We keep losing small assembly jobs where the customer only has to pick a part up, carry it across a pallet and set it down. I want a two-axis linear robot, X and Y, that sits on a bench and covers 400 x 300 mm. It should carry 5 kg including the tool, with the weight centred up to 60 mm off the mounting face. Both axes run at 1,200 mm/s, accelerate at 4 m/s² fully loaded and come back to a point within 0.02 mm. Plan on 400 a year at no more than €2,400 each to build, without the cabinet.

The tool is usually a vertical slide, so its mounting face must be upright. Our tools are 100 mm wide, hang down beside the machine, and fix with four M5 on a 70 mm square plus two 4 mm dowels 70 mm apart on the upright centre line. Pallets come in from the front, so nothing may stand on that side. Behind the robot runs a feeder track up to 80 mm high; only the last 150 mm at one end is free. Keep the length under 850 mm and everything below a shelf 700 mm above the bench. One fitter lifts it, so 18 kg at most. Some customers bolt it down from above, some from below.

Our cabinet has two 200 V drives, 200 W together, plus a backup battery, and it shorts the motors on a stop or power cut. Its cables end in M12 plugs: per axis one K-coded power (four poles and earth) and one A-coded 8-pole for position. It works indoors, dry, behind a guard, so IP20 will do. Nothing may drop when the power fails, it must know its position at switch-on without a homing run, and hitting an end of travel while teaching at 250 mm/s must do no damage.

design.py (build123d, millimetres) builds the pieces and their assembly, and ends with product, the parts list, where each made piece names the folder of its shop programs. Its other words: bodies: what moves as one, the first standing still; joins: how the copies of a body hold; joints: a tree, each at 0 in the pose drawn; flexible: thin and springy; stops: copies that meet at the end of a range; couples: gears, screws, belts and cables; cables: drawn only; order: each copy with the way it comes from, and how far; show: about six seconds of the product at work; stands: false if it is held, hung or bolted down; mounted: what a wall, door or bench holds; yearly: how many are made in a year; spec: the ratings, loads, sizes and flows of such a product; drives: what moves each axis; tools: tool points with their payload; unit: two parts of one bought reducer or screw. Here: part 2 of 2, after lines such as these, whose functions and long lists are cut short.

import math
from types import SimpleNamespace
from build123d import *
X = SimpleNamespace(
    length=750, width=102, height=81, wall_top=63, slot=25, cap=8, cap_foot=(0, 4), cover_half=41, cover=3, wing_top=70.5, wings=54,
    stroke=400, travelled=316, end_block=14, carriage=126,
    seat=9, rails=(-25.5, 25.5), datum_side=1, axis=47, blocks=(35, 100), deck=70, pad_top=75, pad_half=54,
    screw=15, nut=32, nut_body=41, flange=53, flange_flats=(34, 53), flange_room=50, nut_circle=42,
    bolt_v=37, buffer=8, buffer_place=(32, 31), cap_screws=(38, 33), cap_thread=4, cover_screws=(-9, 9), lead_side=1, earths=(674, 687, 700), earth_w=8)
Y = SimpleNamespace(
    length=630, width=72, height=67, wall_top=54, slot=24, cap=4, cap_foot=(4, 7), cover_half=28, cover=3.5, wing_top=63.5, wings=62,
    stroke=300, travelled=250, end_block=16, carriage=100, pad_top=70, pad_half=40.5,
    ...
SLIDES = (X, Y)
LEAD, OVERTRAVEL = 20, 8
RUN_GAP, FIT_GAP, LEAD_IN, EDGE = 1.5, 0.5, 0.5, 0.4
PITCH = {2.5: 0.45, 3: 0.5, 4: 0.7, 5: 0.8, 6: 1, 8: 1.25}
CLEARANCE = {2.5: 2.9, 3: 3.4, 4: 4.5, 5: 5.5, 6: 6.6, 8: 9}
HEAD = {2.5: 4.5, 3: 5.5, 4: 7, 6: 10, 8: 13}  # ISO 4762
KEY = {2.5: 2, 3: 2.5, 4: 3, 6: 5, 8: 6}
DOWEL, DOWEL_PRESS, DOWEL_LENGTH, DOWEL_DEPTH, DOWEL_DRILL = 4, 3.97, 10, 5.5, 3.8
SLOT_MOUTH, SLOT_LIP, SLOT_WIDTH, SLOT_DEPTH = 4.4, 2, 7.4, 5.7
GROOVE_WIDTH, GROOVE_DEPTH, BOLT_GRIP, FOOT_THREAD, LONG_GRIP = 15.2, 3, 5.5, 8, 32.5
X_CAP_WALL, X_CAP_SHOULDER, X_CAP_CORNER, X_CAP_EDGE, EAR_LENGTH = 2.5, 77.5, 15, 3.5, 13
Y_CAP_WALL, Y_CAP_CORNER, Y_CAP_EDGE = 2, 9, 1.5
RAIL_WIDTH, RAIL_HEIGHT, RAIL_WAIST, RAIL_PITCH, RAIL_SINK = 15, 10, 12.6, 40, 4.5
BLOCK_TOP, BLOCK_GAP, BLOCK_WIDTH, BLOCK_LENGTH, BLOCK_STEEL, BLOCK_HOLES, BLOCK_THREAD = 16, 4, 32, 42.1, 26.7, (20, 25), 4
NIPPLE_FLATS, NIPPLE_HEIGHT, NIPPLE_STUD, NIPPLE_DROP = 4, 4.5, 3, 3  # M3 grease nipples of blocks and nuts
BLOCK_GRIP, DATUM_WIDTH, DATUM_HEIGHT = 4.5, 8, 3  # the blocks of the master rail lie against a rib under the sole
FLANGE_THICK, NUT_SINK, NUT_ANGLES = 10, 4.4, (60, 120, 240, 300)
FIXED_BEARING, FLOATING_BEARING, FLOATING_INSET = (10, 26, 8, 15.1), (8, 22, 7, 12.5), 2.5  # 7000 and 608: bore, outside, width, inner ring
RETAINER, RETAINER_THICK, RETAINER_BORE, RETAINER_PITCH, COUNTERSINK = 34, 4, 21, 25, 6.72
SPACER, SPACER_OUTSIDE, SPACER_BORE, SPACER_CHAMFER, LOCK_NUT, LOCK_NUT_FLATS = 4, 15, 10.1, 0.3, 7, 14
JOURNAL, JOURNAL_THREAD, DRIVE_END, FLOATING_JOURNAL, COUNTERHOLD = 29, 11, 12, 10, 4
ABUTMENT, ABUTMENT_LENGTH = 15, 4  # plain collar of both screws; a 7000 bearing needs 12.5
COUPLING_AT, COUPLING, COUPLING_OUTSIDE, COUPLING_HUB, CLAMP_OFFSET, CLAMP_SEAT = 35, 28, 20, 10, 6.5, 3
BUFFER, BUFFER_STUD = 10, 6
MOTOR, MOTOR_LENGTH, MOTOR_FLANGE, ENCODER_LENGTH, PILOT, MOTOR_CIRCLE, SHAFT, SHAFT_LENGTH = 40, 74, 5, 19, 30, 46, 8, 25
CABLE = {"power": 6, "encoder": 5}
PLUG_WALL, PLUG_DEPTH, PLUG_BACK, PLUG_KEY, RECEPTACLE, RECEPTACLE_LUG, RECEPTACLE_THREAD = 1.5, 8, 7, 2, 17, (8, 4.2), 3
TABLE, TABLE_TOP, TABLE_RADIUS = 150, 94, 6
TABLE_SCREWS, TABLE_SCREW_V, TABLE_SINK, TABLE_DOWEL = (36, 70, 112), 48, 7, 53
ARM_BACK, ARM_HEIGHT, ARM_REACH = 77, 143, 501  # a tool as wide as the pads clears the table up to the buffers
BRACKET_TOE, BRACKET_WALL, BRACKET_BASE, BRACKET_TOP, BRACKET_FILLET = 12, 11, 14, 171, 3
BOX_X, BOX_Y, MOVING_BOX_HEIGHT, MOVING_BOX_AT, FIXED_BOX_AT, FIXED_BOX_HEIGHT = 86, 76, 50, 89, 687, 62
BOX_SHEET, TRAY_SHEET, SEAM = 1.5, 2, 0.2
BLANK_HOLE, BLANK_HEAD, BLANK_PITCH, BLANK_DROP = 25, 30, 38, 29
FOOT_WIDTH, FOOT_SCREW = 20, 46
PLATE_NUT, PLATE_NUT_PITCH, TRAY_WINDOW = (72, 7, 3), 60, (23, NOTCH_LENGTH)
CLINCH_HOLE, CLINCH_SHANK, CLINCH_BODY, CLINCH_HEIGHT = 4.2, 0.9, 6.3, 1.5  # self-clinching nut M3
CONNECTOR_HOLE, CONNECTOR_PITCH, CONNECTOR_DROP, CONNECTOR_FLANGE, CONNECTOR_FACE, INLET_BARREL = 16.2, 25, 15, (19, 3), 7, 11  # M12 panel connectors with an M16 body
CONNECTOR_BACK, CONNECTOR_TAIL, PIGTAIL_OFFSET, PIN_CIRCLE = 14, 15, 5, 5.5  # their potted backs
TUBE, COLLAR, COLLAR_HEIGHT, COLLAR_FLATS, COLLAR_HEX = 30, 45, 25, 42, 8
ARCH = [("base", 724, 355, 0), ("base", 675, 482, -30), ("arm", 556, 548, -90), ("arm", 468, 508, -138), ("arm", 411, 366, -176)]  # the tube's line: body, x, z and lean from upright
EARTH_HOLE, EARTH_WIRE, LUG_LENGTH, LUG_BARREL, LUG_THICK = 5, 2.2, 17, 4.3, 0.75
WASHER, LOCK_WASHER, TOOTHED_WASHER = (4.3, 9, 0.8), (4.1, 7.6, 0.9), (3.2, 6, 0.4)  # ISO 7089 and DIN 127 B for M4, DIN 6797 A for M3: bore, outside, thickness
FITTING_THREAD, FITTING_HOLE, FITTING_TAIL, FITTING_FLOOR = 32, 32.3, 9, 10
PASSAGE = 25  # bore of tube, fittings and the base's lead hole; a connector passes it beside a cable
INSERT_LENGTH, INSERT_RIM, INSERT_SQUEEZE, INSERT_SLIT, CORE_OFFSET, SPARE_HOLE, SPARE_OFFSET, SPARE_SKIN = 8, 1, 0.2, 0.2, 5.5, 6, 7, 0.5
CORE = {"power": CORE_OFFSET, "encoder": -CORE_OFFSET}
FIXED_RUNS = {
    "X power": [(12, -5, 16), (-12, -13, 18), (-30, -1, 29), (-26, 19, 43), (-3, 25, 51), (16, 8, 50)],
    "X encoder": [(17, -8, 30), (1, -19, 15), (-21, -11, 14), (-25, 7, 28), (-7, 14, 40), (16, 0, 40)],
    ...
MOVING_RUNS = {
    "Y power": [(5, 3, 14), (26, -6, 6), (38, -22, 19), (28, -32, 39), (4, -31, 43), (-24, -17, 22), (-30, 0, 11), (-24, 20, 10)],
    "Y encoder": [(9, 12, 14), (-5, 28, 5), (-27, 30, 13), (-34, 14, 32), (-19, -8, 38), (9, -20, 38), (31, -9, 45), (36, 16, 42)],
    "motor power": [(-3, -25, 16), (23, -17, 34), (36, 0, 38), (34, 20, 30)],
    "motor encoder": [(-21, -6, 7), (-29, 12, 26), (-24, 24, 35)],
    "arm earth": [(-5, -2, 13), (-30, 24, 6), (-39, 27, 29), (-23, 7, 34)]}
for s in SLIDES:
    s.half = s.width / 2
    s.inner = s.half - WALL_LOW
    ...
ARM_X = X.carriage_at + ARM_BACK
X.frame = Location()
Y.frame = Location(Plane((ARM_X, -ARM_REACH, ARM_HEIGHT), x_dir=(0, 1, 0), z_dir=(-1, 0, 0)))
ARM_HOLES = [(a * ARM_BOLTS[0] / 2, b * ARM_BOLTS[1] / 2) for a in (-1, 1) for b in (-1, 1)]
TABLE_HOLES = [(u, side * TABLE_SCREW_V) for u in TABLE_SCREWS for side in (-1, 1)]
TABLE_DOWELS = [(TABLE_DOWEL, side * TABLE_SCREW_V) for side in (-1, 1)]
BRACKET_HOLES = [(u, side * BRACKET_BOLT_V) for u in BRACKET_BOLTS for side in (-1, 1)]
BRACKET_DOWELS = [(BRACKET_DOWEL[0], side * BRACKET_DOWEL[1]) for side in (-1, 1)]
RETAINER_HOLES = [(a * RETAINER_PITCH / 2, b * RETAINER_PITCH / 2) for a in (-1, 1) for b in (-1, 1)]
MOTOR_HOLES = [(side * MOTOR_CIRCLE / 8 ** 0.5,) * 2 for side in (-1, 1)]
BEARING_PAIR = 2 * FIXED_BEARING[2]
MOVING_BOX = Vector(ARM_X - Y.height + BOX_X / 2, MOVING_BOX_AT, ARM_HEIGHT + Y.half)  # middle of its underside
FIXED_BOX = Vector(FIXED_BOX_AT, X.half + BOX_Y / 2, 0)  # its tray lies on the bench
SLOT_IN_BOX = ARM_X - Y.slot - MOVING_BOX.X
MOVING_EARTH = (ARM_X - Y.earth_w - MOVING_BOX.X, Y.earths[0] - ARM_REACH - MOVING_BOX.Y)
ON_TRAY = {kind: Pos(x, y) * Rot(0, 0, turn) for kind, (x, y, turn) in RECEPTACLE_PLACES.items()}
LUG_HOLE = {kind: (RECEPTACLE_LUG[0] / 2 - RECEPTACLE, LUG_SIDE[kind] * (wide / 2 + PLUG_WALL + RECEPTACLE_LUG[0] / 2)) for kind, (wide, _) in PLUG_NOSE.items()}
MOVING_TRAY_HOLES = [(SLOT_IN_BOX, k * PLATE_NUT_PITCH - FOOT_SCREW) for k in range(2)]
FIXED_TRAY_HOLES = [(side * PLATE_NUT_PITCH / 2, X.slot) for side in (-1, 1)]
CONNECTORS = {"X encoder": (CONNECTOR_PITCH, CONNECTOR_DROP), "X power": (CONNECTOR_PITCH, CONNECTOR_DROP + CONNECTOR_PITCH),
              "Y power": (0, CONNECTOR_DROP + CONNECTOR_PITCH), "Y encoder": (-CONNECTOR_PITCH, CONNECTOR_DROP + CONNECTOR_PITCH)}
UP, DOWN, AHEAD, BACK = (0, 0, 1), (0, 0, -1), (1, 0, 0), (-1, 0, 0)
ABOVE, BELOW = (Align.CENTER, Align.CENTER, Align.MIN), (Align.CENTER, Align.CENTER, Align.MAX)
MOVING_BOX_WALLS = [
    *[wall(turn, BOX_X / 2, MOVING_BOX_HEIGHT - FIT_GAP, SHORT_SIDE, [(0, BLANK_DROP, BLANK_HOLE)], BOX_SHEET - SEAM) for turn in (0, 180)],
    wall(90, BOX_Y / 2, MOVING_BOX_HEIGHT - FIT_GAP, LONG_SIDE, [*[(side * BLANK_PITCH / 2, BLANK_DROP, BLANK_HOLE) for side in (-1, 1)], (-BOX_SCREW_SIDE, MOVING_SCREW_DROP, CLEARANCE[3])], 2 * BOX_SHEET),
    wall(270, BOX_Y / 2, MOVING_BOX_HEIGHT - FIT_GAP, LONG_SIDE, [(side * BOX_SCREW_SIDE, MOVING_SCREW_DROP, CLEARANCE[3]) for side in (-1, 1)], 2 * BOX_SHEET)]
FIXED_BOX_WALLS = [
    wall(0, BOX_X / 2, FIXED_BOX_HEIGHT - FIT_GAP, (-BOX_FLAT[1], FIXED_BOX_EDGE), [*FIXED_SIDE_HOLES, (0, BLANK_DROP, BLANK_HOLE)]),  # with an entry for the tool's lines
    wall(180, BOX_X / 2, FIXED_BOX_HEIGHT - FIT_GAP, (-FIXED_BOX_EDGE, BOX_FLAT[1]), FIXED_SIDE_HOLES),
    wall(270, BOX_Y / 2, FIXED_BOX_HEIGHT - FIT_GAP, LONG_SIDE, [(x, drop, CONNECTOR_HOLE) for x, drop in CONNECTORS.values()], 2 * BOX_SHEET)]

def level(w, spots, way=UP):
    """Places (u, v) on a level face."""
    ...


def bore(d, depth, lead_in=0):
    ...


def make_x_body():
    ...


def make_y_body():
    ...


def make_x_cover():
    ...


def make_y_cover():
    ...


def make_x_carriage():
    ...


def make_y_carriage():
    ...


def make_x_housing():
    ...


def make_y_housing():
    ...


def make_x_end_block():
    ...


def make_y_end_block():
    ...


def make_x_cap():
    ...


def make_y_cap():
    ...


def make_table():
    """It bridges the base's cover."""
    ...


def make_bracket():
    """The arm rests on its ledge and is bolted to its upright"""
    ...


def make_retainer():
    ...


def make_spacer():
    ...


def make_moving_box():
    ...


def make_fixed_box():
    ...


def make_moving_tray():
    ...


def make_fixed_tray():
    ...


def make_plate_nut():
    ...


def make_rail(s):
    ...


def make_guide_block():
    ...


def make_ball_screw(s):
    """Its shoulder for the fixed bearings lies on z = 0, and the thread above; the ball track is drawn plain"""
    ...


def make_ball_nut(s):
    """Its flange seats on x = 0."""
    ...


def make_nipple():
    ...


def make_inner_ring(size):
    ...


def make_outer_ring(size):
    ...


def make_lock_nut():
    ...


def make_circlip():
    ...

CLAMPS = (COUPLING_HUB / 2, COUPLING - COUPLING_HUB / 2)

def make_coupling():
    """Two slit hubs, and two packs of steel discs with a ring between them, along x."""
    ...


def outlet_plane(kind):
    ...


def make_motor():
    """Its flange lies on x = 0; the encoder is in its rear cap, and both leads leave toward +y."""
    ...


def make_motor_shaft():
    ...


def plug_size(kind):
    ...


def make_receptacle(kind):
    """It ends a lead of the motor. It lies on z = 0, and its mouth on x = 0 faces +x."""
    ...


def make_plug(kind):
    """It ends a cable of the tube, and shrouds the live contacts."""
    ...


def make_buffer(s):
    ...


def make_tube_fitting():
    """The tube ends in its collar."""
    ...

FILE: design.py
def make_cable_insert():
    """Slit rubber, closed round finished cables and pushed into their passage. Two spare holes for the tool's wires and air keep a skin until they are used."""
    with BuildPart() as insert:
        Cylinder((PASSAGE + INSERT_SQUEEZE) / 2, INSERT_LENGTH, align=BELOW)
        chamfer(insert.faces().sort_by(Axis.Z)[0].edges(), LEAD_IN)
        Cylinder(PASSAGE / 2 + INSERT_RIM, INSERT_RIM, align=ABOVE)
        Hole(EARTH_WIRE / 2)
        for kind, d in CABLE.items():
            with Locations((CORE[kind], 0)):
                Hole(d / 2)
        with level(INSERT_RIM, [(0, side * SPARE_OFFSET) for side in (-1, 1)]):
            bore(SPARE_HOLE, INSERT_RIM + INSERT_LENGTH - SPARE_SKIN)
        with Locations((PASSAGE / 2, 0), (-PASSAGE / 2 - CORE_OFFSET, 0)):
            Box(PASSAGE, INSERT_SLIT, 4 * INSERT_LENGTH, mode=Mode.SUBTRACT)
    return insert.part


def make_panel_nut(d, flats, height):
    with BuildPart() as nut:
        with BuildSketch():
            RegularPolygon(flats / 2, 6, major_radius=False)
            Circle(d / 2, mode=Mode.SUBTRACT)
        extrude(amount=height)
    return nut.part


def make_blanking_plug():
    shank, barb = BLANK_HOLE / 2 - 0.05, BLANK_HOLE / 2 + 0.45
    with BuildPart() as plug:
        with BuildSketch(Plane.XZ):
            Polygon((0, 0), (shank - 1.3, 0), (shank - 1.3, -9.5), (shank - 0.5, -9.5), (barb, -3.8), (barb, -BOX_SHEET - 0.6), (shank, -BOX_SHEET), (shank, 0),
                    (BLANK_HEAD / 2, 0), (BLANK_HEAD / 2, 0.8), (BLANK_HEAD / 2 - 1, 1.5), (0, 1.5), align=None)
        revolve(axis=Axis.Z)
        with Locations((0, 0, -0.8)):
            with PolarLocations(BLANK_HOLE / 2, 6):
                Box(6, 2.3, 9, align=BELOW, mode=Mode.SUBTRACT)
    return plug.part


def connector_body():
    """An M12 panel connector goes in from behind the panel, whose outer face is z = 0: M16 body, flange and potted back."""
    Cylinder(8, CONNECTOR_FACE, align=ABOVE)
    Cylinder(8, BOX_SHEET, align=BELOW)
    with Locations((0, 0, -BOX_SHEET)):
        Cylinder(CONNECTOR_FLANGE[0] / 2, CONNECTOR_FLANGE[1], align=BELOW)
    Cylinder(CONNECTOR_BACK / 2, CONNECTOR_TAIL, align=BELOW)


def make_encoder_socket():
    with BuildPart() as socket:
        connector_body()
        with BuildSketch(Plane.XY.offset(CONNECTOR_FACE)):
            Circle(6)
            Circle(4.2, mode=Mode.SUBTRACT)
            with Locations((0, 4.2)):
                Rectangle(0.9, 0.7)
        extrude(amount=-9, mode=Mode.SUBTRACT)
        with Locations((0, 0, CONNECTOR_FACE)):
            with PolarLocations(PIN_CIRCLE / 2, 8, 45):
                bore(1, 8)
    return socket.part


def make_power_inlet():
    """It has the pins, so that the live cable from the controller ends in shrouded contacts."""
    with BuildPart() as inlet:
        connector_body()
        with BuildSketch(Plane.XY.offset(CONNECTOR_FACE)):
            Circle(6)
            Circle(4.3, mode=Mode.SUBTRACT)
            with Locations((0, 4.2)):
                Rectangle(0.9, 0.9)
        extrude(amount=INLET_BARREL)
        with Locations((0, 0, CONNECTOR_FACE)):
            with PolarLocations(PIN_CIRCLE / 2, 5, -90):
                Cylinder(0.75, INLET_BARREL - 3, align=ABOVE)
    return inlet.part


def make_clinch_nut():
    with BuildPart() as nut:
        Cylinder(CLINCH_BODY / 2, CLINCH_HEIGHT, align=ABOVE)
        Cylinder(CLINCH_HOLE / 2, CLINCH_SHANK, align=BELOW)
        Hole(1.5)
    return nut.part


def make_ring_terminal():
    with BuildPart() as terminal:
        with BuildSketch():
            Circle(4)
            Rectangle(8, 2.8, align=(Align.MIN, Align.CENTER))
            Circle(2.15, mode=Mode.SUBTRACT)
        extrude(amount=LUG_THICK)
        with BuildSketch(Plane.YZ.offset(LUG_LENGTH)):
            with Locations((0, LUG_BARREL / 2)):
                Circle(LUG_BARREL / 2)
                Circle(EARTH_WIRE / 2 + 0.1, mode=Mode.SUBTRACT)
        extrude(amount=-10)
    return terminal.part


def headed(d, length, head, key, top, socket):
    """A screw: its shank under z = 0, the corners of its head, and its hexagon socket."""
    with BuildPart() as screw:
        with BuildSketch(Plane.XZ):
            Polygon((0, -length), (0.38 * d, -length), (d / 2, 0.12 * d - length), *head, (0, top), align=None)
        revolve(axis=Axis.Z)
        with BuildSketch(Plane.XY.offset(top)):
            RegularPolygon(key / 2, 6, major_radius=False)
        extrude(amount=-socket, mode=Mode.SUBTRACT)
    return screw.part


def make_cap_screw(d, length):
    return headed(d, length, [(d / 2, 0), (HEAD[d] / 2, 0), (HEAD[d] / 2, 0.9 * d), (HEAD[d] / 2 - 0.08 * d, d)], KEY[d], d, 0.55 * d)


def make_button_screw(d, length):
    return headed(d, length, [(d / 2, 0), (0.95 * d, 0), (0.95 * d, 0.08 * d), (0.86 * d, 0.22 * d), (0.66 * d, 0.41 * d), (0.39 * d, 0.55 * d)], d / 2 + 0.5, 0.55 * d, 0.33 * d)


def make_countersunk_screw(d, length):
    return headed(d, length, [(d / 2, (d - COUNTERSINK) / 2), (COUNTERSINK / 2, 0)], 2, 0, 1.3)


def make_dowel():
    with BuildPart() as dowel:
        Cylinder(DOWEL / 2, DOWEL_LENGTH, align=ABOVE)
        chamfer(dowel.edges().filter_by(GeomType.CIRCLE), EDGE)
    return dowel.part


def make_washer(size, split=0, teeth=0):
    inside, outside, thick = size
    with BuildPart() as washer:
        Cylinder(outside / 2, thick, align=ABOVE)
        Hole(inside / 2)
        if split:
            with Locations(Location((outside / 2, 0, thick / 2), (30, 0, 0))):
                Box(outside, split, 4 * thick, mode=Mode.SUBTRACT)
        if teeth:
            with PolarLocations(outside / 2, teeth):
                Box(1.2, 1.2, 4 * thick, mode=Mode.SUBTRACT)
    return washer.part


# ---- Places

def at(s, u, v=0, w=0, way=UP):
    """A place in a slide's frame, with the piece's z along way."""
    return s.frame * (Pos(u, v, w) if way == UP else Location(Plane((u, v, w), x_dir=(0, way[0], 0) if way[0] else (1, 0, 0), z_dir=way)))


def motor_place(s):
    return at(s, s.motor_at, 0, s.axis) * Rot(90 - 90 * s.lead_side, 0, 0)


def outlet_place(s, kind):
    return motor_place(s) * outlet_plane(kind).location


def block_places(s):
    """Front and rear on each rail, with their nipples outward."""
    return [at(s, s.carriage_at + u, v, s.seat) * Rot(0, 0, turn) for v in s.rails for u, turn in zip(s.blocks, (180, 0))]


def nipple_places(s):
    return [*[place * Location(Plane((BLOCK_LENGTH / 2, 0, BLOCK_TOP - NIPPLE_DROP), x_dir=(0, 1, 0), z_dir=AHEAD)) for place in block_places(s)],
            at(s, s.carriage_at, s.nipple[0], s.axis + s.nipple[1], BACK)]


def buffer_places(s):
    return [at(s, u, v, w, way) for u, way in ((s.front, AHEAD), (s.housing_at, BACK)) for v, w in s.buffer_holes]


def cap_places(s):
    return [at(s, s.cap, way=BACK), at(s, s.length - s.cap, way=AHEAD)]


def end_block_places(s):
    return [at(s, s.cap), at(s, s.length - s.cap) * Rot(0, 0, 180)]


def wall_places(piece, walls, d):
    """On the outer faces of walls, at their holes of diameter d."""
    return [piece * Rot(0, 0, w.turn) * Plane.YZ.offset(w.reach).location * Pos(along, up) for w in walls for along, up, hole in w.holes if hole == d]


MOVING_TOP = Pos(MOVING_BOX + (0, 0, MOVING_BOX_HEIGHT))
FIXED_TOP = Pos(FIXED_BOX + (0, 0, FIXED_BOX_HEIGHT))
FOLDED_DOWN = Rot(180, 0, 0)
FITTINGS = [FIXED_TOP, MOVING_TOP * Rot(0, 0, 180)]
INSERTS = [*[place * Pos(0, 0, -FITTING_TAIL) * FOLDED_DOWN for place in FITTINGS], Location(Plane((X.leads_at, X.half, X.axis), x_dir=BACK, z_dir=(0, 1, 0)))]
RECEPTACLES = {kind: Pos(MOVING_BOX + (0, BOX_Y / 2 - BOX_SHEET - TRAY_SHEET, 0)) * Plane.XZ.location * place for kind, place in ON_TRAY.items()}
SOCKET_PLACES = dict(zip(CONNECTORS, wall_places(FIXED_TOP * FOLDED_DOWN, FIXED_BOX_WALLS, CONNECTOR_HOLE)))
TRAY_SCREWS = [*[Location(Plane(FIXED_BOX + (along, TRAY_SHEET - BOX_Y / 2, up), z_dir=(0, 1, 0))) for along, up in FIXED_TRAY_HOLES],
               *[Pos(MOVING_BOX + (x, y, TRAY_SHEET)) for x, y in MOVING_TRAY_HOLES]]
EARTH_PLACES = [*[Location(Plane((u, X.half + TRAY_SHEET, X.earth_w), x_dir=UP, z_dir=(0, 1, 0))) for u in X.earths], Pos(MOVING_BOX + (*MOVING_EARTH, TRAY_SHEET)) * Rot(0, 0, 180)]
FIXED_BOX_SCREWS = wall_places(FIXED_TOP * FOLDED_DOWN, FIXED_BOX_WALLS, CLEARANCE[3])
MOVING_BOX_SCREWS = wall_places(MOVING_TOP * FOLDED_DOWN, MOVING_BOX_WALLS, CLEARANCE[3])

if __name__ == "__main__":
    block, nipple, dowel, motor, shaft, coupling = make_guide_block(), make_nipple(), make_dowel(), make_motor(), make_motor_shaft(), make_coupling()
    long_buffer, buffer, insert = make_buffer(X), make_buffer(Y), make_cable_insert()
    x_rail, x_end_block, y_end_block, x_cap, y_cap = make_rail(X), make_x_end_block(), make_y_end_block(), make_x_cap(), make_y_cap()
    retainer, spacer, lock_nut, circlip, plate_nut = make_retainer(), make_spacer(), make_lock_nut(), make_circlip(), make_plate_nut()
    fixed_inner, fixed_outer, floating_inner, floating_outer = [make(size) for size in (FIXED_BEARING, FLOATING_BEARING) for make in (make_inner_ring, make_outer_ring)]
    fitting, fitting_nut, blank = make_tube_fitting(), make_panel_nut(FITTING_THREAD, 36, 4), make_blanking_plug()
    terminal, washer, lock_washer, toothed_washer = make_ring_terminal(), make_washer(WASHER), make_washer(LOCK_WASHER, split=0.3), make_washer(TOOTHED_WASHER, teeth=6)
    power_inlet, encoder_socket, socket_nut, clinch_nut = make_power_inlet(), make_encoder_socket(), make_panel_nut(16, 19, 3), make_clinch_nut()
    m25x8, m3x6, m3x8, m3x12, m4x8, m4x10, m4x12, m4x20, m4x40, m6x20, m8x25 = [
        make_cap_screw(*size) for size in ((2.5, 8), (3, 6), (3, 8), (3, 12), (4, 8), (4, 10), (4, 12), (4, 20), (4, 40), (6, 20), (8, 25))]
    button3x6, button3x8, button4x8, sunk3x10 = make_button_screw(3, 6), make_button_screw(3, 8), make_button_screw(4, 8), make_countersunk_screw(3, 10)
    bearings = [at(s, s.shoulder_at + k * FIXED_BEARING[2], 0, s.axis, AHEAD) for s in SLIDES for k in range(2)]
    floating = [at(s, s.shoulder_at - s.span, 0, s.axis, BACK) for s in SLIDES]
    retainers = [at(s, s.shoulder_at, 0, s.axis, BACK) for s in SLIDES]
    on_table = at(X, X.carriage_at)
    assembly = Compound(children=[
        X.frame * make_x_body(),  # X body-1
        Y.frame * make_y_body(),  # Y body-1
        X.frame * make_x_cover(),  # X cover-1
        Y.frame * make_y_cover(),  # Y cover-1
        *[place * x_cap for place in cap_places(X)],  # X cap
        *[place * y_cap for place in cap_places(Y)],  # Y cap
        *[place * x_end_block for place in end_block_places(X)],  # X end block
        *[place * y_end_block for place in end_block_places(Y)],  # Y end block
        at(X, X.housing_at) * make_x_housing(),  # X motor housing-1
        at(Y, Y.housing_at) * make_y_housing(),  # Y motor housing-1
        on_table * make_x_carriage(),  # X carriage-1
        at(Y, Y.carriage_at) * make_y_carriage(),  # Y carriage-1
        on_table * make_table(),  # Table-1
        on_table * make_bracket(),  # Bracket-1
        *[at(X, X.rail_at, v, X.seat) * x_rail for v in X.rails],  # X rail
        at(Y, Y.rail_at, 0, Y.seat) * make_rail(Y),  # Y rail-1
        *[place * block for place in block_places(X)],  # X guide block
        *[place * block for place in block_places(Y)],  # Y guide block
        *[place * nipple for place in nipple_places(X)],  # X grease nipple
        *[place * nipple for place in nipple_places(Y)],  # Y grease nipple
        retainers[0] * make_ball_screw(X),  # X ball screw-1
        retainers[1] * make_ball_screw(Y),  # Y ball screw-1
        at(X, X.nut_at, 0, X.axis) * make_ball_nut(X),  # X ball nut-1
        at(Y, Y.nut_at, 0, Y.axis) * make_ball_nut(Y),  # Y ball nut-1
        *[place * fixed_inner for place in bearings],  # Fixed bearing inner ring
        *[place * fixed_outer for place in bearings],  # Fixed bearing outer ring
        *[place * floating_inner for place in floating],  # Floating bearing inner ring
        *[place * floating_outer for place in floating],  # Floating bearing outer ring
        *[place * Pos(0, 0, FLOATING_BEARING[2]) * circlip for place in floating],  # Circlip
        *[place * retainer for place in retainers],  # Retainer
        *[at(s, s.shoulder_at + BEARING_PAIR, 0, s.axis, AHEAD) * spacer for s in SLIDES],  # Spacer
        *[at(s, s.shoulder_at + BEARING_PAIR + SPACER, 0, s.axis, AHEAD) * lock_nut for s in SLIDES],  # Lock nut
        *[at(s, s.housing_at + COUPLING_AT, 0, s.axis) * coupling for s in SLIDES],  # Coupling
        *[motor_place(s) * motor for s in SLIDES],  # Servomotor
        *[motor_place(s) * shaft for s in SLIDES],  # Motor shaft
        RECEPTACLES["power"] * make_receptacle("power"),  # Power receptacle-1
        RECEPTACLES["encoder"] * make_receptacle("encoder"),  # Encoder receptacle-1
        RECEPTACLES["power"] * make_plug("power"),  # Power plug-1
        RECEPTACLES["encoder"] * make_plug("encoder"),  # Encoder plug-1
        *[place * long_buffer for place in buffer_places(X)],  # Long buffer
        *[place * buffer for place in buffer_places(Y)],  # Buffer
        Pos(FIXED_BOX) * make_fixed_tray(),  # Fixed tray-1
        Pos(MOVING_BOX) * make_moving_tray(),  # Moving tray-1
        FIXED_TOP * FOLDED_DOWN * make_fixed_box(),  # Fixed box-1
        MOVING_TOP * FOLDED_DOWN * make_moving_box(),  # Moving box-1
        Location(Plane((FIXED_BOX.X, X.half - SLOT_LIP, X.slot), x_dir=AHEAD, z_dir=(0, -1, 0))) * plate_nut,  # Plate nut-1
        Location(Plane(MOVING_BOX + (SLOT_IN_BOX, PLATE_NUT_PITCH / 2 - FOOT_SCREW, -SLOT_LIP), x_dir=(0, 1, 0), z_dir=DOWN)) * plate_nut,  # Plate nut-2
        *[place * fitting for place in FITTINGS],  # Tube fitting
        *[top * FOLDED_DOWN * Pos(0, 0, BOX_SHEET) * fitting_nut for top in (FIXED_TOP, MOVING_TOP)],  # Fitting nut
        *[place * blank for place in wall_places(MOVING_TOP * FOLDED_DOWN, MOVING_BOX_WALLS, BLANK_HOLE) + wall_places(FIXED_TOP * FOLDED_DOWN, FIXED_BOX_WALLS, BLANK_HOLE)],  # Blanking plug
        *[place * insert for place in INSERTS],  # Cable insert
        *[SOCKET_PLACES[name] * power_inlet for name in ("X power", "Y power")],  # Power inlet
        *[SOCKET_PLACES[name] * encoder_socket for name in ("X encoder", "Y encoder")],  # Encoder socket
        *[place * socket_nut for place in SOCKET_PLACES.values()],  # Socket nut
        *[place * terminal for place in EARTH_PLACES],  # Earth terminal
        *[place * Pos(0, 0, LUG_THICK) * lock_washer for place in EARTH_PLACES],  # Earth lock washer
        *[place * Pos(0, 0, LUG_THICK + LOCK_WASHER[2]) * m4x10 for place in EARTH_PLACES],  # Earth screw
        *[at(s, u, v, s.floor - DOWEL_LENGTH / 2) * dowel for s in SLIDES for u, v in s.floor_dowels],  # Housing dowel
        *[on_table * Pos(u, v, X.pad_top - DOWEL_LENGTH / 2) * dowel for u, v in TABLE_DOWELS],  # Table dowel
        *[on_table * Pos(u, v, TABLE_TOP - DOWEL_LENGTH / 2) * dowel for u, v in BRACKET_DOWELS],  # Bracket dowel
        *[at(X, u, v, X.seat + RAIL_HEIGHT - RAIL_SINK) * m3x12 for u, v in X.rail_holes],  # X rail screw
        *[at(Y, u, v, Y.seat + RAIL_HEIGHT - RAIL_SINK) * m3x12 for u, v in Y.rail_holes],  # Y rail screw
        *[at(X, X.carriage_at + u, v, X.sole + BLOCK_GRIP) * m3x8 for u, v in X.block_holes],  # X block screw
        *[at(Y, Y.carriage_at + u, v, Y.sole + BLOCK_GRIP) * m3x8 for u, v in Y.block_holes],  # Y block screw
        *[at(s, u, v, s.floor + LONG_GRIP) * m4x40 for s in SLIDES for u, v in s.floor_holes],  # Housing screw
        *[at(Y, u, v, Y.floor - BOLT_GRIP, DOWN) * m4x12 for u, v in Y.end_holes],  # Y floor screw
        *[at(X, u, v, X.seat + LONG_GRIP) * m4x40 for u, v in X.end_holes],  # End block screw
        *[at(s, s.carriage_at + NUT_SINK, v, s.axis + w, BACK) * m4x12 for s in SLIDES for v, w in s.nut_holes],  # Flange screw
        *[place * Pos(v, w, RETAINER_THICK) * sunk3x10 for place in retainers for v, w in RETAINER_HOLES],  # Retainer screw
        *[at(s, s.housing_at + COUPLING_AT + u, CLAMP_OFFSET, s.axis + CLAMP_SEAT) * m25x8 for s in SLIDES for u in CLAMPS],  # Clamp screw
        *[at(s, s.motor_at + MOTOR_FLANGE, v, s.axis + w, AHEAD) * m4x12 for s in SLIDES for v, w in MOTOR_HOLES],  # Motor screw
        *[place * Pos(*LUG_HOLE[kind], RECEPTACLE_LUG[1]) * m3x6 for kind, place in RECEPTACLES.items()],  # Receptacle screw
        *[at(X, u, v, X.height) * button4x8 for u, v in X.cover_holes],  # X cover screw
        *[at(Y, u, v, Y.height) * button4x8 for u, v in Y.cover_holes],  # Y cover screw
        *[place * Pos(v, w, X_CAP_WALL) * m4x10 for place in cap_places(X) for v, w in X.cap_holes],  # X cap screw
        *[place * Pos(v, w, Y_CAP_WALL) * button3x8 for place in cap_places(Y) for v, w in Y.cap_holes],  # Y cap screw
        *[on_table * Pos(u, v, TABLE_TOP - TABLE_SINK) * m4x20 for u, v in TABLE_HOLES],  # Table screw
        *[on_table * Pos(u, v, TABLE_TOP + BRACKET_BASE) * m8x25 for u, v in BRACKET_HOLES],  # Bracket bolt
        *[at(X, ARM_X + BRACKET_WALL, v, ARM_HEIGHT + w, AHEAD) * m6x20 for v, w in ARM_HOLES],  # Arm bolt
        *[place * washer for place in TRAY_SCREWS],  # Tray washer
        *[place * Pos(0, 0, WASHER[2]) * m4x8 for place in TRAY_SCREWS],  # Tray screw
        *[place * FOLDED_DOWN * Pos(0, 0, BOX_SHEET + TRAY_SHEET) * clinch_nut for place in FIXED_BOX_SCREWS + MOVING_BOX_SCREWS],  # Clinch nut
        *[place * toothed_washer for place in FIXED_BOX_SCREWS + MOVING_BOX_SCREWS],  # Toothed washer
        *[place * Pos(0, 0, TOOTHED_WASHER[2]) * button3x6 for place in FIXED_BOX_SCREWS],  # Fixed box screw
        *[place * Pos(0, 0, TOOTHED_WASHER[2]) * button3x6 for place in MOVING_BOX_SCREWS],  # Moving box screw
    ])


# ---- The product

def copies(piece, count, first=1):
    return [f"{piece}-{k}" for k in range(first, first + count)]


def shared(s, piece, count=1):
    """That slide's copies of a piece that both slides have."""
    return copies(piece, count, 1 + count * SLIDES.index(s))


def spot(place):
    return [round(v, 3) for v in place.position]


def toward(place, way=UP):
    return [round(v, 4) for v in (place * Pos(way)).position - place.position]


def thread(male, d, start, end, pitch=None):
    return {"male": male, "d": d, "pitch": pitch or PITCH[d], "from": list(start), "to": list(end)}


def made(name, material, finish):
    return {name: {"folder": name.lower().replace(" ", "_"), "material": material, "finish": finish}}


def unit(bought, material, finish, grams, threads=()):
    return {"bought": bought, "material": material, "finish": finish, "grams": grams, **({"threads": list(threads)} if threads else {})}


def slide_pieces(s, n, grams):
    guide = f"profile rail and carriage miniature 15, standard, {s.rail:g} long, 4.61 kN, with oil-bearing seals"
    screw = f"ball screw and nut {s.screw} x {LEAD}, thread {s.span - ABUTMENT_LENGTH:g} long, nut {FLANGE_THICK + s.nut_body} long, preloaded, with oil-bearing seals"
    block_threads = [*[thread(False, 3, (u, v, BLOCK_TOP), (u, v, BLOCK_TOP - BLOCK_THREAD)) for u in (-BLOCK_HOLES[0] / 2, BLOCK_HOLES[0] / 2) for v in (-BLOCK_HOLES[1] / 2, BLOCK_HOLES[1] / 2)],
                     thread(False, 3, (BLOCK_LENGTH / 2, 0, BLOCK_TOP - NIPPLE_DROP), (BLOCK_LENGTH / 2 - NIPPLE_STUD - 1, 0, BLOCK_TOP - NIPPLE_DROP))]
    screw_threads = [thread(True, s.screw, (0, 0, ABUTMENT_LENGTH), (0, 0, s.span), LEAD), thread(True, FIXED_BEARING[0], (0, 0, -JOURNAL), (0, 0, JOURNAL_THREAD - JOURNAL), 1)]
    nut_threads = [thread(False, s.screw, (-FLANGE_THICK, 0, 0), (s.nut_body, 0, 0), LEAD), thread(False, 3, (-FLANGE_THICK, *s.nipple), (NIPPLE_STUD + 1 - FLANGE_THICK, *s.nipple))]
    return {
        **made(f"{n} body", EXTRUDED, ANODISED), **made(f"{n} cover", STRONG, ANODISED), **made(f"{n} carriage", EXTRUDED, ANODISED),
        **made(f"{n} motor housing", EXTRUDED, ANODISED), **made(f"{n} end block", STRONG, ANODISED),
        f"{n} rail": unit(guide, "bearing steel", "ground steel", round(1.06 * s.rail)),
        f"{n} guide block": unit(guide, "bearing steel", "ground steel", 59, block_threads),
        f"{n} ball screw": unit(screw, "bearing steel", "bright steel", grams[0], screw_threads),
        f"{n} ball nut": unit(screw, "bearing steel", "grey steel", grams[1], nut_threads),
        f"{n} grease nipple": unit("grease nipple M3, straight, for a needle nozzle", "brass", "nickel", 0.4, [thread(True, 3, (0, 0, 0), (0, 0, -NIPPLE_STUD))]),
        f"{n} rail screw": {"bought": "ISO4762 M3x12"}, f"{n} block screw": {"bought": "ISO4762 M3x8"},
        f"{n} cover screw": {"bought": "ISO7380 M4x8", "finish": "stainless steel"}}


def buffers(s):
    """Two at the front, then two at the motor's end."""
    return copies("Long buffer" if s is X else "Buffer", 4)


def turning(s, n):
    """What turns with a slide's screw."""
    return [f"{n} ball screw-1", *shared(s, "Fixed bearing inner ring", 2), *shared(s, "Clamp screw", 2),
            *[c for piece in ("Floating bearing inner ring", "Circlip", "Spacer", "Lock nut", "Coupling", "Motor shaft") for c in shared(s, piece)]]


def running(s, n):
    """What runs with a slide's carriage."""
    return [f"{n} carriage-1", f"{n} ball nut-1", *copies(f"{n} guide block", 2 * len(s.rails)), *copies(f"{n} grease nipple", 2 * len(s.rails) + 1),
            *copies(f"{n} block screw", len(s.block_holes)), *shared(s, "Flange screw", 4)]


def put(names, way=None, travel=30):
    return {"put": [names] if isinstance(names, str) else names, **({"from": list(way), "travel": travel} if way else {})}


def slide_steps(s, n):
    """A slide is built and run in by itself."""
    up, down, ahead, back = [toward(s.frame, way) for way in (UP, DOWN, AHEAD, BACK)]
    inner, outer, rear = shared(s, "Fixed bearing inner ring", 2), shared(s, "Fixed bearing outer ring", 2), s.carriage_at + s.carriage
    caps, cap_screws, blocks, nipples = copies(f"{n} cap", 2), copies(f"{n} cap screw", 4), copies(f"{n} guide block", 2 * len(s.rails)), copies(f"{n} grease nipple", 2 * len(s.rails) + 1)
    housing = [put(f"{n} motor housing-1"), put([inner[1], outer[1]], back), put([inner[0], outer[0]], back), put(shared(s, "Retainer"), back),
               put(shared(s, "Retainer screw", 4), back), put(buffers(s)[2:], back)]
    clamps = shared(s, "Clamp screw", 2)
    motor = [put([*shared(s, "Servomotor"), *shared(s, "Motor shaft")]), put(shared(s, "Coupling"), back), put(clamps[1], up)]
    return [put(f"{n} body-1"), put(shared(s, "Housing dowel", 2), up, 70), put(copies(f"{n} rail", len(s.rails)), up, 70), put(copies(f"{n} rail screw", len(s.rail_holes)), up, 70),
            put(blocks[1::2], back, rear), put(blocks[::2], back, rear), put(nipples[:-1:2], back), put(nipples[1::2], ahead),
            put(f"{n} carriage-1", up, 80), put(copies(f"{n} block screw", len(s.block_holes)), up, 60),
            {"group": f"{n} bearing unit", "steps": housing}, put(f"@{n} bearing unit", up, 80), put(shared(s, "Housing screw", 4), up, 80),
            put([f"{n} ball screw-1", f"{n} ball nut-1"], back, s.motor_at), put(shared(s, "Flange screw", 4), back), put(nipples[-1], back),
            put(shared(s, "Spacer"), ahead, 60), put(shared(s, "Lock nut"), ahead, 60),
            {"group": f"{n} motor unit", "steps": motor}, put(f"@{n} motor unit", ahead, 130), put(shared(s, "Motor screw", 2), ahead, 90), put(clamps[0], up, 45),
            put([*shared(s, "Floating bearing inner ring"), *shared(s, "Floating bearing outer ring")], back), put(shared(s, "Circlip"), back),
            {"group": f"{n} front end", "steps": [put(f"{n} end block-1"), put(buffers(s)[:2], ahead)]}, put(f"@{n} front end", back, 40), put(f"{n} end block-2", ahead),
            put(copies("End block screw", 4), up, 80) if s is X else put(copies("Y floor screw", 4), down),
            put(shared(s, "Plate nut"), ahead, 130), put(f"{n} cover-1", up), put(copies(f"{n} cover screw", len(s.cover_holes)), up),
            put(caps[0], back), put(cap_screws[:2], back), put(caps[1], ahead), put(cap_screws[2:], ahead)]


def point(body, place, way=UP):
    return [body, spot(place), toward(place, way)]


def arch(side):
    """The tube's line from the fixed box to the moving one, or that of a cable inside it."""
    points = []
    for body, x, z, lean in ARCH:
        along = Vector(math.sin(math.radians(lean)), 0, math.cos(math.radians(lean)))
        points.append([body, [x + side * along.Z, FIXED_BOX.Y, z - side * along.X], list(along)])
    return points


def laid(first, box, run, last):
    """A cable's run inside a box; at each point it heads from the one before to the one after."""
    places = [Vector(first[1]), *[box + p for p in run], Vector(last[1])]
    return [first, *[[first[0], list(p), [round(v, 4) for v in (b - a).normalized()]] for a, p, b in zip(places, places[1:], places[2:])], last]


def tail(name, offset=0):
    return point("base", SOCKET_PLACES[name] * Pos(0, -offset, -CONNECTOR_TAIL), DOWN)


def lug(body, k, way=BACK):
    return point(body, EARTH_PLACES[k] * Pos(LUG_LENGTH, 0, LUG_BARREL / 2), way)


def cable(d, *through):
    return {"d": d, "finish": "green plastic" if d == EARTH_WIRE else "black rubber", "through": list(through)}

def through_tube(first, side, name, last):
    """From the fixed box to the moving one."""
    fixed, moving = [place * Pos(side, 0, INSERT_RIM) for place in INSERTS[:2]]
    return [*laid(first, FIXED_BOX, FIXED_RUNS[name], point("base", fixed, DOWN)), point("base", FITTINGS[0] * Pos(side, 0, COLLAR_HEIGHT)), *arch(side),
            point("arm", FITTINGS[1] * Pos(side, 0, COLLAR_HEIGHT), DOWN), *laid(point("arm", moving), MOVING_BOX, MOVING_RUNS[name], last)]


def drive_cables(kind):
    """The base motor's lead, the arm's cable in the tube, and the arm motor's lead."""
    d, side, middle = CABLE[kind], CORE[kind], plug_size(kind)[1] / 2
    plug, receptacle = [point("arm", RECEPTACLES[kind] * Pos(x, 0, middle), way) for x, way in ((PLUG_BACK, BACK), (-RECEPTACLE, AHEAD))]
    outside, inside = [point("base", INSERTS[2] * Pos(side, 0, z), DOWN) for z in (INSERT_RIM, -INSERT_LENGTH)]
    return [cable(d, *laid(tail(f"X {kind}"), FIXED_BOX, FIXED_RUNS[f"X {kind}"], outside), inside, point("base", outlet_place(X, kind), DOWN)),
            cable(d, *through_tube(tail(f"Y {kind}"), side, f"Y {kind}", plug)),
            cable(d, *laid(point("arm", outlet_place(Y, kind)), MOVING_BOX, MOVING_RUNS[f"motor {kind}"], receptacle))]


EXTRUDED, STRONG, TRAY_STEEL, ANODISED = "aluminium 6063-T6", "aluminium 6061-T6", "structural steel S355", "anodised aluminium"
SERVO = "AC servomotor 100 W 200 V 0.9 A, 0.32 N m, peak 0.95 N m, 3000 rpm, top 6000, flange 40, with 17 bit absolute encoder and flying leads"
ANGULAR = "angular contact ball bearing 7000, 10 x 26 x 8, sealed, for pairing"
ON_ARM = ["Table-1", "Bracket-1", *copies("Table dowel", 2), *copies("Bracket dowel", 2), *copies("Table screw", 6), *copies("Bracket bolt", 4), *copies("Arm bolt", 4),
          "Y body-1", "Y cover-1", "Y motor housing-1", "Y rail-1", *copies("Y cap", 2), *copies("Y end block", 2), *copies("Y rail screw", Y.rail_count), *copies("Y cover screw", 2), *copies("Y cap screw", 4),
          "Moving tray-1", "Moving box-1", *copies("Blanking plug", 4), *copies("Moving box screw", 3), *copies("Clinch nut", 3, 5), *copies("Toothed washer", 3, 5), *copies("Y floor screw", 4),
          "Power receptacle-1", "Encoder receptacle-1", "Power plug-1", "Encoder plug-1", *copies("Receptacle screw", 2), "Cable insert-2", "Earth terminal-4", "Earth lock washer-4", "Earth screw-4", *buffers(Y),
          *[c for piece, count in (("Fixed bearing outer ring", 2), ("Floating bearing outer ring", 1), ("Retainer", 1), ("Retainer screw", 4), ("Servomotor", 1), ("Motor screw", 2), ("Housing screw", 4),
                                   ("Housing dowel", 2), ("Plate nut", 1), ("Tube fitting", 1), ("Fitting nut", 1), ("Tray washer", 2), ("Tray screw", 2)) for c in shared(Y, piece, count)]]
AXES = ((X, "X", "base", "arm"), (Y, "Y", "arm", "tool"))
TOOL_POINT = at(Y, Y.carriage_at + Y.carriage / 2, 0, Y.pad_top)
SIDEWAYS, FRONT = (0, 1, 0), (0, -1, 0)

product = {
    "name": "Two-axis Cartesian robot, 400 x 300",
    "yearly": 400,
    "pieces": {
        **slide_pieces(X, "X", (730, 290)), **slide_pieces(Y, "Y", (360, 160)),
        **made("X cap", "ABS", "#15154a plastic"), **made("Y cap", "ABS", "#7d8590 plastic"), **made("Table", EXTRUDED, ANODISED), **made("Bracket", EXTRUDED, ANODISED),
        **made("Retainer", "mild steel S235", "blackened steel"), **made("Spacer", "steel C45", "blackened steel"), **made("Plate nut", TRAY_STEEL, "zinc steel"),
        **made("Moving box", "aluminium 5052-H32", ANODISED), **made("Fixed box", "aluminium 5052-H32", ANODISED),
        **made("Moving tray", TRAY_STEEL, "zinc steel"), **made("Fixed tray", TRAY_STEEL, "zinc steel"),
        "Servomotor": unit(SERVO, "aluminium", "black paint", 440),
        "Motor shaft": unit(SERVO, "steel", "bright steel", 32),
        "Coupling": unit("clamping double disc coupling 20 x 28, bores 8 and 8, 1 N m, for 0.12 of offset", "aluminium", "aluminium", 19, [thread(False, 2.5, (u, CLAMP_OFFSET, -0.5), (u, CLAMP_OFFSET, -7)) for u in CLAMPS]),
        "Fixed bearing inner ring": unit(ANGULAR, "bearing steel", "bright steel", 6), "Fixed bearing outer ring": unit(ANGULAR, "bearing steel", "bright steel", 13),
        "Floating bearing inner ring": {"bought": "BEARING 608"}, "Floating bearing outer ring": {"bought": "BEARING 608"},
        "Circlip": {**unit("shaft circlip DIN 471 8 x 0.8, groove 7.6 x 0.9", "spring steel", "blackened spring steel", 0.24), "flexible": True},
        "Lock nut": unit("self-locking bearing nut M10x1, 14 across flats", "steel", "blackened steel", 6, [thread(False, FIXED_BEARING[0], (0, 0, 0), (0, 0, LOCK_NUT), 1)]),
        **{name: unit(f"urethane rubber buffer {BUFFER} x {s.buffer}, 90 Shore A, with M3 stud", "rubber", "black rubber", grams, [thread(True, 3, (0, 0, 0), (0, 0, -BUFFER_STUD))])
           for name, s, grams in (("Long buffer", X, 1.4), ("Buffer", Y, 1))},
        "Power plug": unit("latching power plug, keyed, crimped, 4 poles, 600 V, 8 A", "pa66", "black plastic", 2),
        "Power receptacle": unit("latching power receptacle with screw lug, keyed, crimped, 4 poles, 600 V, 8 A", "pa66", "black plastic", 3),
        "Encoder plug": unit("latching encoder plug, keyed, crimped, 8 poles, 30 V, 1 A", "pa66", "natural white nylon", 2),
        "Encoder receptacle": unit("latching encoder receptacle with screw lug, keyed, crimped, 8 poles, 30 V, 1 A", "pa66", "natural white nylon", 3),
        "Power inlet": unit("circular power connector M12 K, male, 4 pins and leading earth, panel, rear mount, potted leads, 630 V, 12 A", "brass, nickel plated", "nickel", 25,
                            [thread(True, 16, (0, 0, -BOX_SHEET), (0, 0, CONNECTOR_FACE), 1.5)]),
        "Encoder socket": unit("circular connector M12 A, 8 pins, panel, rear mount, potted leads, 30 V, 2 A", "brass, nickel plated", "nickel", 21, [thread(True, 16, (0, 0, -BOX_SHEET), (0, 0, CONNECTOR_FACE), 1.5)]),
        "Socket nut": unit("hex lock nut M16x1.5, 19 across flats, 3 high", "brass", "nickel", 2.8, [thread(False, 16, (0, 0, 0), (0, 0, 3), 1.5)]),
        "Tube fitting": unit(f"conduit gland M32x1.5 for a {TUBE} tube, bore {PASSAGE}", "pa66", "black plastic", 30, [thread(True, FITTING_THREAD, (0, 0, -FITTING_TAIL), (0, 0, 0), 1.5)]),
        "Cable insert": unit(f"slit strain relief grommet for a {PASSAGE} bore, holes 6, 5 and 2.2, two spare holes 6", "rubber", "black rubber", 4),
        "Fitting nut": unit("hex lock nut M32x1.5, 36 across flats, 4 high", "brass", "nickel", 12, [thread(False, FITTING_THREAD, (0, 0, 0), (0, 0, 4), 1.5)]),
        "Blanking plug": unit("hole plug 25 mm, flat head 30, panel 0.8 to 3.2", "pa66", "black plastic", 2),
        "Earth terminal": unit("bare earth lug for M4, crimped, 0.75 mm2", "copper, tinned", "tin", 0.6),
        "Earth lock washer": unit("spring lock washer M4, DIN 127 B, 4.1 x 7.6 x 0.9", "zinc steel", "zinc steel", 0.19),
        "Toothed washer": unit("toothed lock washer M3, DIN 6797 A, 3.2 x 6 x 0.4", "zinc steel", "zinc steel", 0.05), "Clinch nut": {"bought": "CLINCH M3"},
        **{name: {"bought": f"ISO2338 {DOWEL}x{DOWEL_LENGTH}"} for name in ("Housing dowel", "Table dowel", "Bracket dowel")},
        **{name: {"bought": size} for name, size in {
            "End block screw": "ISO4762 M4x40", "Housing screw": "ISO4762 M4x40", "Y floor screw": "ISO4762 M4x12", "Flange screw": "ISO4762 M4x12", "Motor screw": "ISO4762 M4x12", "Retainer screw": "ISO10642 M3x10", "Clamp screw": "ISO4762 M2.5x8",
            "Receptacle screw": "ISO4762 M3x6", "Table screw": "ISO4762 M4x20", "Bracket bolt": "ISO4762 M8x25", "Arm bolt": "ISO4762 M6x20", "Tray screw": "ISO4762 M4x8",
            "Tray washer": "ISO7089 M4", "Earth screw": "ISO4762 M4x10", "Fixed box screw": "ISO7380 M3x6", "Moving box screw": "ISO7380 M3x6"}.items()},
        "X cap screw": {"bought": "ISO4762 M4x10", "finish": "blackened steel"}, "Y cap screw": {"bought": "ISO7380 M3x8", "finish": "blackened steel"}},
    "bodies": {"base": ["X body-1"], "X rotor": turning(X, "X"), "arm": [*running(X, "X"), *ON_ARM], "Y rotor": turning(Y, "Y"), "tool": running(Y, "Y")},
    # The dowels are 0.03 tight in the piece named. In the other, the first of each pair enters a 4 H7 hole, and the second an oblong hole or the bracket's setting hole.
    "joins": [*[[c, f"{n} body-1", "press"] for s, n, _, _ in AXES for c in shared(s, "Housing dowel", 2)],
              *[[c, "X carriage-1", "press"] for c in copies("Table dowel", 2)], *[[c, "Table-1", "press"] for c in copies("Bracket dowel", 2)],
              *[[*shared(s, "Coupling"), c, "clamp"] for s, n, _, _ in AXES for c in (f"{n} ball screw-1", *shared(s, "Motor shaft"))],
              *[[c, "Fixed tray-1", "press"] for c in copies("Clinch nut", 4)], *[[c, "Moving tray-1", "press"] for c in copies("Clinch nut", 3, 5)],
              *[[c, "Moving box-1", "snap"] for c in copies("Blanking plug", 4)], ["Blanking plug-5", "Fixed box-1", "snap"],
              *[[c, seat, "press"] for c, seat in zip(copies("Cable insert", 3), (*copies("Tube fitting", 2), "X body-1"))],
              *[[f"{kind} plug-1", f"{kind} receptacle-1", "snap"] for kind in ("Power", "Encoder")]],
    "joints": [joint for s, n, on, moves in AXES for joint in (
        {"name": n, "type": "slide", "on": on, "moves": moves, "at": spot(at(s, s.nut_at, 0, s.axis)), "axis": toward(s.frame, AHEAD), "range": [-s.travelled - OVERTRAVEL, s.stroke - s.travelled + OVERTRAVEL]},
        {"name": f"{n} screw", "type": "hinge", "on": on, "moves": f"{n} rotor", "at": spot(at(s, s.shoulder_at, 0, s.axis)), "axis": toward(s.frame, AHEAD)})],
    # The ranges are the strokes and the overtravel beyond the software limits. Each pair of buffers stops peak thrust at the 250 mm/s of teaching within 1.5 mm,
    # and at half its height takes 7 J (X) or 3.5 J (Y); nothing hard meets before it is flat. A runaway at full speed is not allowed for.
    "stops": [{"joint": n, "at": end, "between": [f"{n} carriage-1", c]} for s, n, _, _ in AXES
              for end, c in zip((-s.travelled - OVERTRAVEL, s.stroke - s.travelled + OVERTRAVEL), buffers(s)[::2])],
    "couples": [{"follows": f"{n} screw", "drive": n, "ratio": -360 / LEAD, "between": [f"{n} ball screw-1", f"{n} ball nut-1"], "unit": True} for _, n, _, _ in AXES],
    # 0.32 and 0.95 N m on a lead of 20 at 90%; 3600 rpm
    "drives": [{"joint": n, "by": [*shared(s, "Servomotor"), *shared(s, "Motor shaft")], "rated": 90, "peak": 268, "speed": 1200, "brake": False} for s, n, _, _ in AXES],
    "tools": [{"on": "Y carriage-1", "at": spot(TOOL_POINT), "payload_kg": 5}],
    # The controller stands in its own cabinet on 230 V AC, with the fuses and the drives' overload trips. The robot works behind a guard, and has no holding brake, fan or switch.
    # Stop button and guard switch cut both drives on two channels. Then, and on a fault or loss of mains, each drive's normally closed relay shorts its motor through resistors,
    # Motor rails: 200 V three-phase from the X and the Y drive, 0.9 A rated and 2.7 A peak each, by the power inlets and 4 x 0.5 mm2 cables (U, V, W, motor earth).
    # Encoder rails: 5 V, 0.15 A from each drive and 3.6 V from its battery, by the encoder sockets and three screened pairs (supply, battery, data).
    # If a turn count is lost, the axis creeps onto its rear buffers, which tells the turn; the encoder's own angle gives the rest.
    # The X motor's leads end in their panel connectors. The Y cables run from theirs through the tube, and plug into the Y motor's leads in the moving box.
    # Each harness is made and tested on the bench, and comes out whole. The tool's wires and air take the blanked ports and the spare holes of the inserts.
    # Earth: one conductor to each contact, lug and screw. The leading pin of each inlet has a 0.75 mm2 wire to the base and its tray; a third goes from there to the arm and its tray.
    # Toothed washers bond the boxes through their anodising.
    "cables": [
        {"d": TUBE, "finish": "black plastic", "through": [point("base", FITTINGS[0] * Pos(0, 0, FITTING_FLOOR)), point("base", FITTINGS[0] * Pos(0, 0, COLLAR_HEIGHT + 10)), *arch(0),
                                                           point("arm", FITTINGS[1] * Pos(0, 0, COLLAR_HEIGHT + 10), DOWN), point("arm", FITTINGS[1] * Pos(0, 0, FITTING_FLOOR), DOWN)]},
        *drive_cables("power"), *drive_cables("encoder"),
        cable(EARTH_WIRE, *laid(tail("X power", PIGTAIL_OFFSET), FIXED_BOX, FIXED_RUNS["X earth"], lug("base", 2))),
        cable(EARTH_WIRE, *laid(tail("Y power", PIGTAIL_OFFSET), FIXED_BOX, FIXED_RUNS["Y earth"], lug("base", 1))),
        cable(EARTH_WIRE, *through_tube(lug("base", 0, AHEAD), 0, "arm earth", lug("arm", 3)))],
    # Screws into metal are set with thread locker, but for those of the plastic caps and receptacles and the earth joints.
    # The master rail is pressed to its shoulder, and the carriage's rib to the blocks on that rail, while their screws are tightened.
    # The retainer bears on the outer rings alone; its screws are tightened crosswise to 0.5 N m.
    # With the arm on, the bracket is turned on its first dowel until square and indicator show 0.05 in 300 or less, and then its bolts are tightened to 25 N m.
    "order": [
        {"group": "X slide", "steps": slide_steps(X, "X")}, put("@X slide"),
        put(copies("Table dowel", 2), UP), put("Table-1", UP), put(copies("Table screw", 6), UP), put(copies("Bracket dowel", 2), UP), put("Bracket-1", UP), put(copies("Bracket bolt", 4), UP),
        {"group": "Y slide", "steps": slide_steps(Y, "Y")}, put("@Y slide", UP, 80), put(copies("Arm bolt", 4), AHEAD, 60),
        {"group": "fixed tray", "steps": [put("Fixed tray-1"), put(copies("Clinch nut", 2), BACK, 10), put(copies("Clinch nut", 2, 3), AHEAD, 10)]},
        put("@fixed tray", SIDEWAYS), put(shared(X, "Tray washer", 2), SIDEWAYS), put(shared(X, "Tray screw", 2), SIDEWAYS), put("Cable insert-3", SIDEWAYS),
        {"group": "moving tray", "steps": [put("Moving tray-1"), put("Clinch nut-5", SIDEWAYS, 10), put(copies("Clinch nut", 2, 6), FRONT, 10)]},
        put("@moving tray", UP), put(shared(Y, "Tray washer", 2), UP), put(shared(Y, "Tray screw", 2), UP),
        put(["Power receptacle-1", "Encoder receptacle-1"], FRONT), put(copies("Receptacle screw", 2), FRONT),
        # Both boxes lie beside their trays, with the tube between them and the harness drawn through, while the lugs and plugs go on.
        {"group": "fixed box", "steps": [put("Fixed box-1"), put("Tube fitting-1", UP), put("Fitting nut-1", DOWN, 60), put([*copies("Power inlet", 2), *copies("Encoder socket", 2)], FRONT, 22),
                                         put(copies("Socket nut", 4), SIDEWAYS), put("Cable insert-1", DOWN, 20), put("Blanking plug-5", AHEAD)]},
        {"group": "moving box", "steps": [put("Moving box-1"), put("Tube fitting-2", UP), put("Fitting nut-2", DOWN, 60), put("Cable insert-2", DOWN, 60)]},
        *[put(copies(piece, count, first), way) for count, first, way in ((3, 1, SIDEWAYS), (1, 4, UP)) for piece in ("Earth terminal", "Earth lock washer", "Earth screw")],
        *[put(f"{kind.title()} plug-1", toward(place, AHEAD), 10) for kind, place in RECEPTACLES.items()],
        put("@fixed box", SIDEWAYS, 90), *[put(copies(piece, 2, first), way) for first, way in ((1, AHEAD), (3, BACK)) for piece in ("Toothed washer", "Fixed box screw")],
        put("@moving box", UP, 60), put("Toothed washer-5", FRONT), put("Moving box screw-1", FRONT), put(copies("Toothed washer", 2, 6), SIDEWAYS), put(copies("Moving box screw", 2, 2), SIDEWAYS),
        put("Blanking plug-1", AHEAD), put("Blanking plug-2", BACK), put(copies("Blanking plug", 2, 3), FRONT)],
    "show": [{"move": {"X": -300, "Y": -230}, "seconds": 1.5}, {"move": {"Y": 30}, "seconds": 1}, {"move": {"X": 70}, "seconds": 1.3},
             {"move": {"Y": -230}, "seconds": 1}, {"move": {"X": 0, "Y": 0}, "seconds": 1.2}],
    "stands": False,
    "mounted": ["X body-1"],
    "spec": {"grams": 16000, "volts": 200, "watts": 200, "ip": 20, "loads": [{"on": "Y carriage-1", "newtons": 50, "way": [0, 0, -1], "at": spot(TOOL_POINT)}]},
}
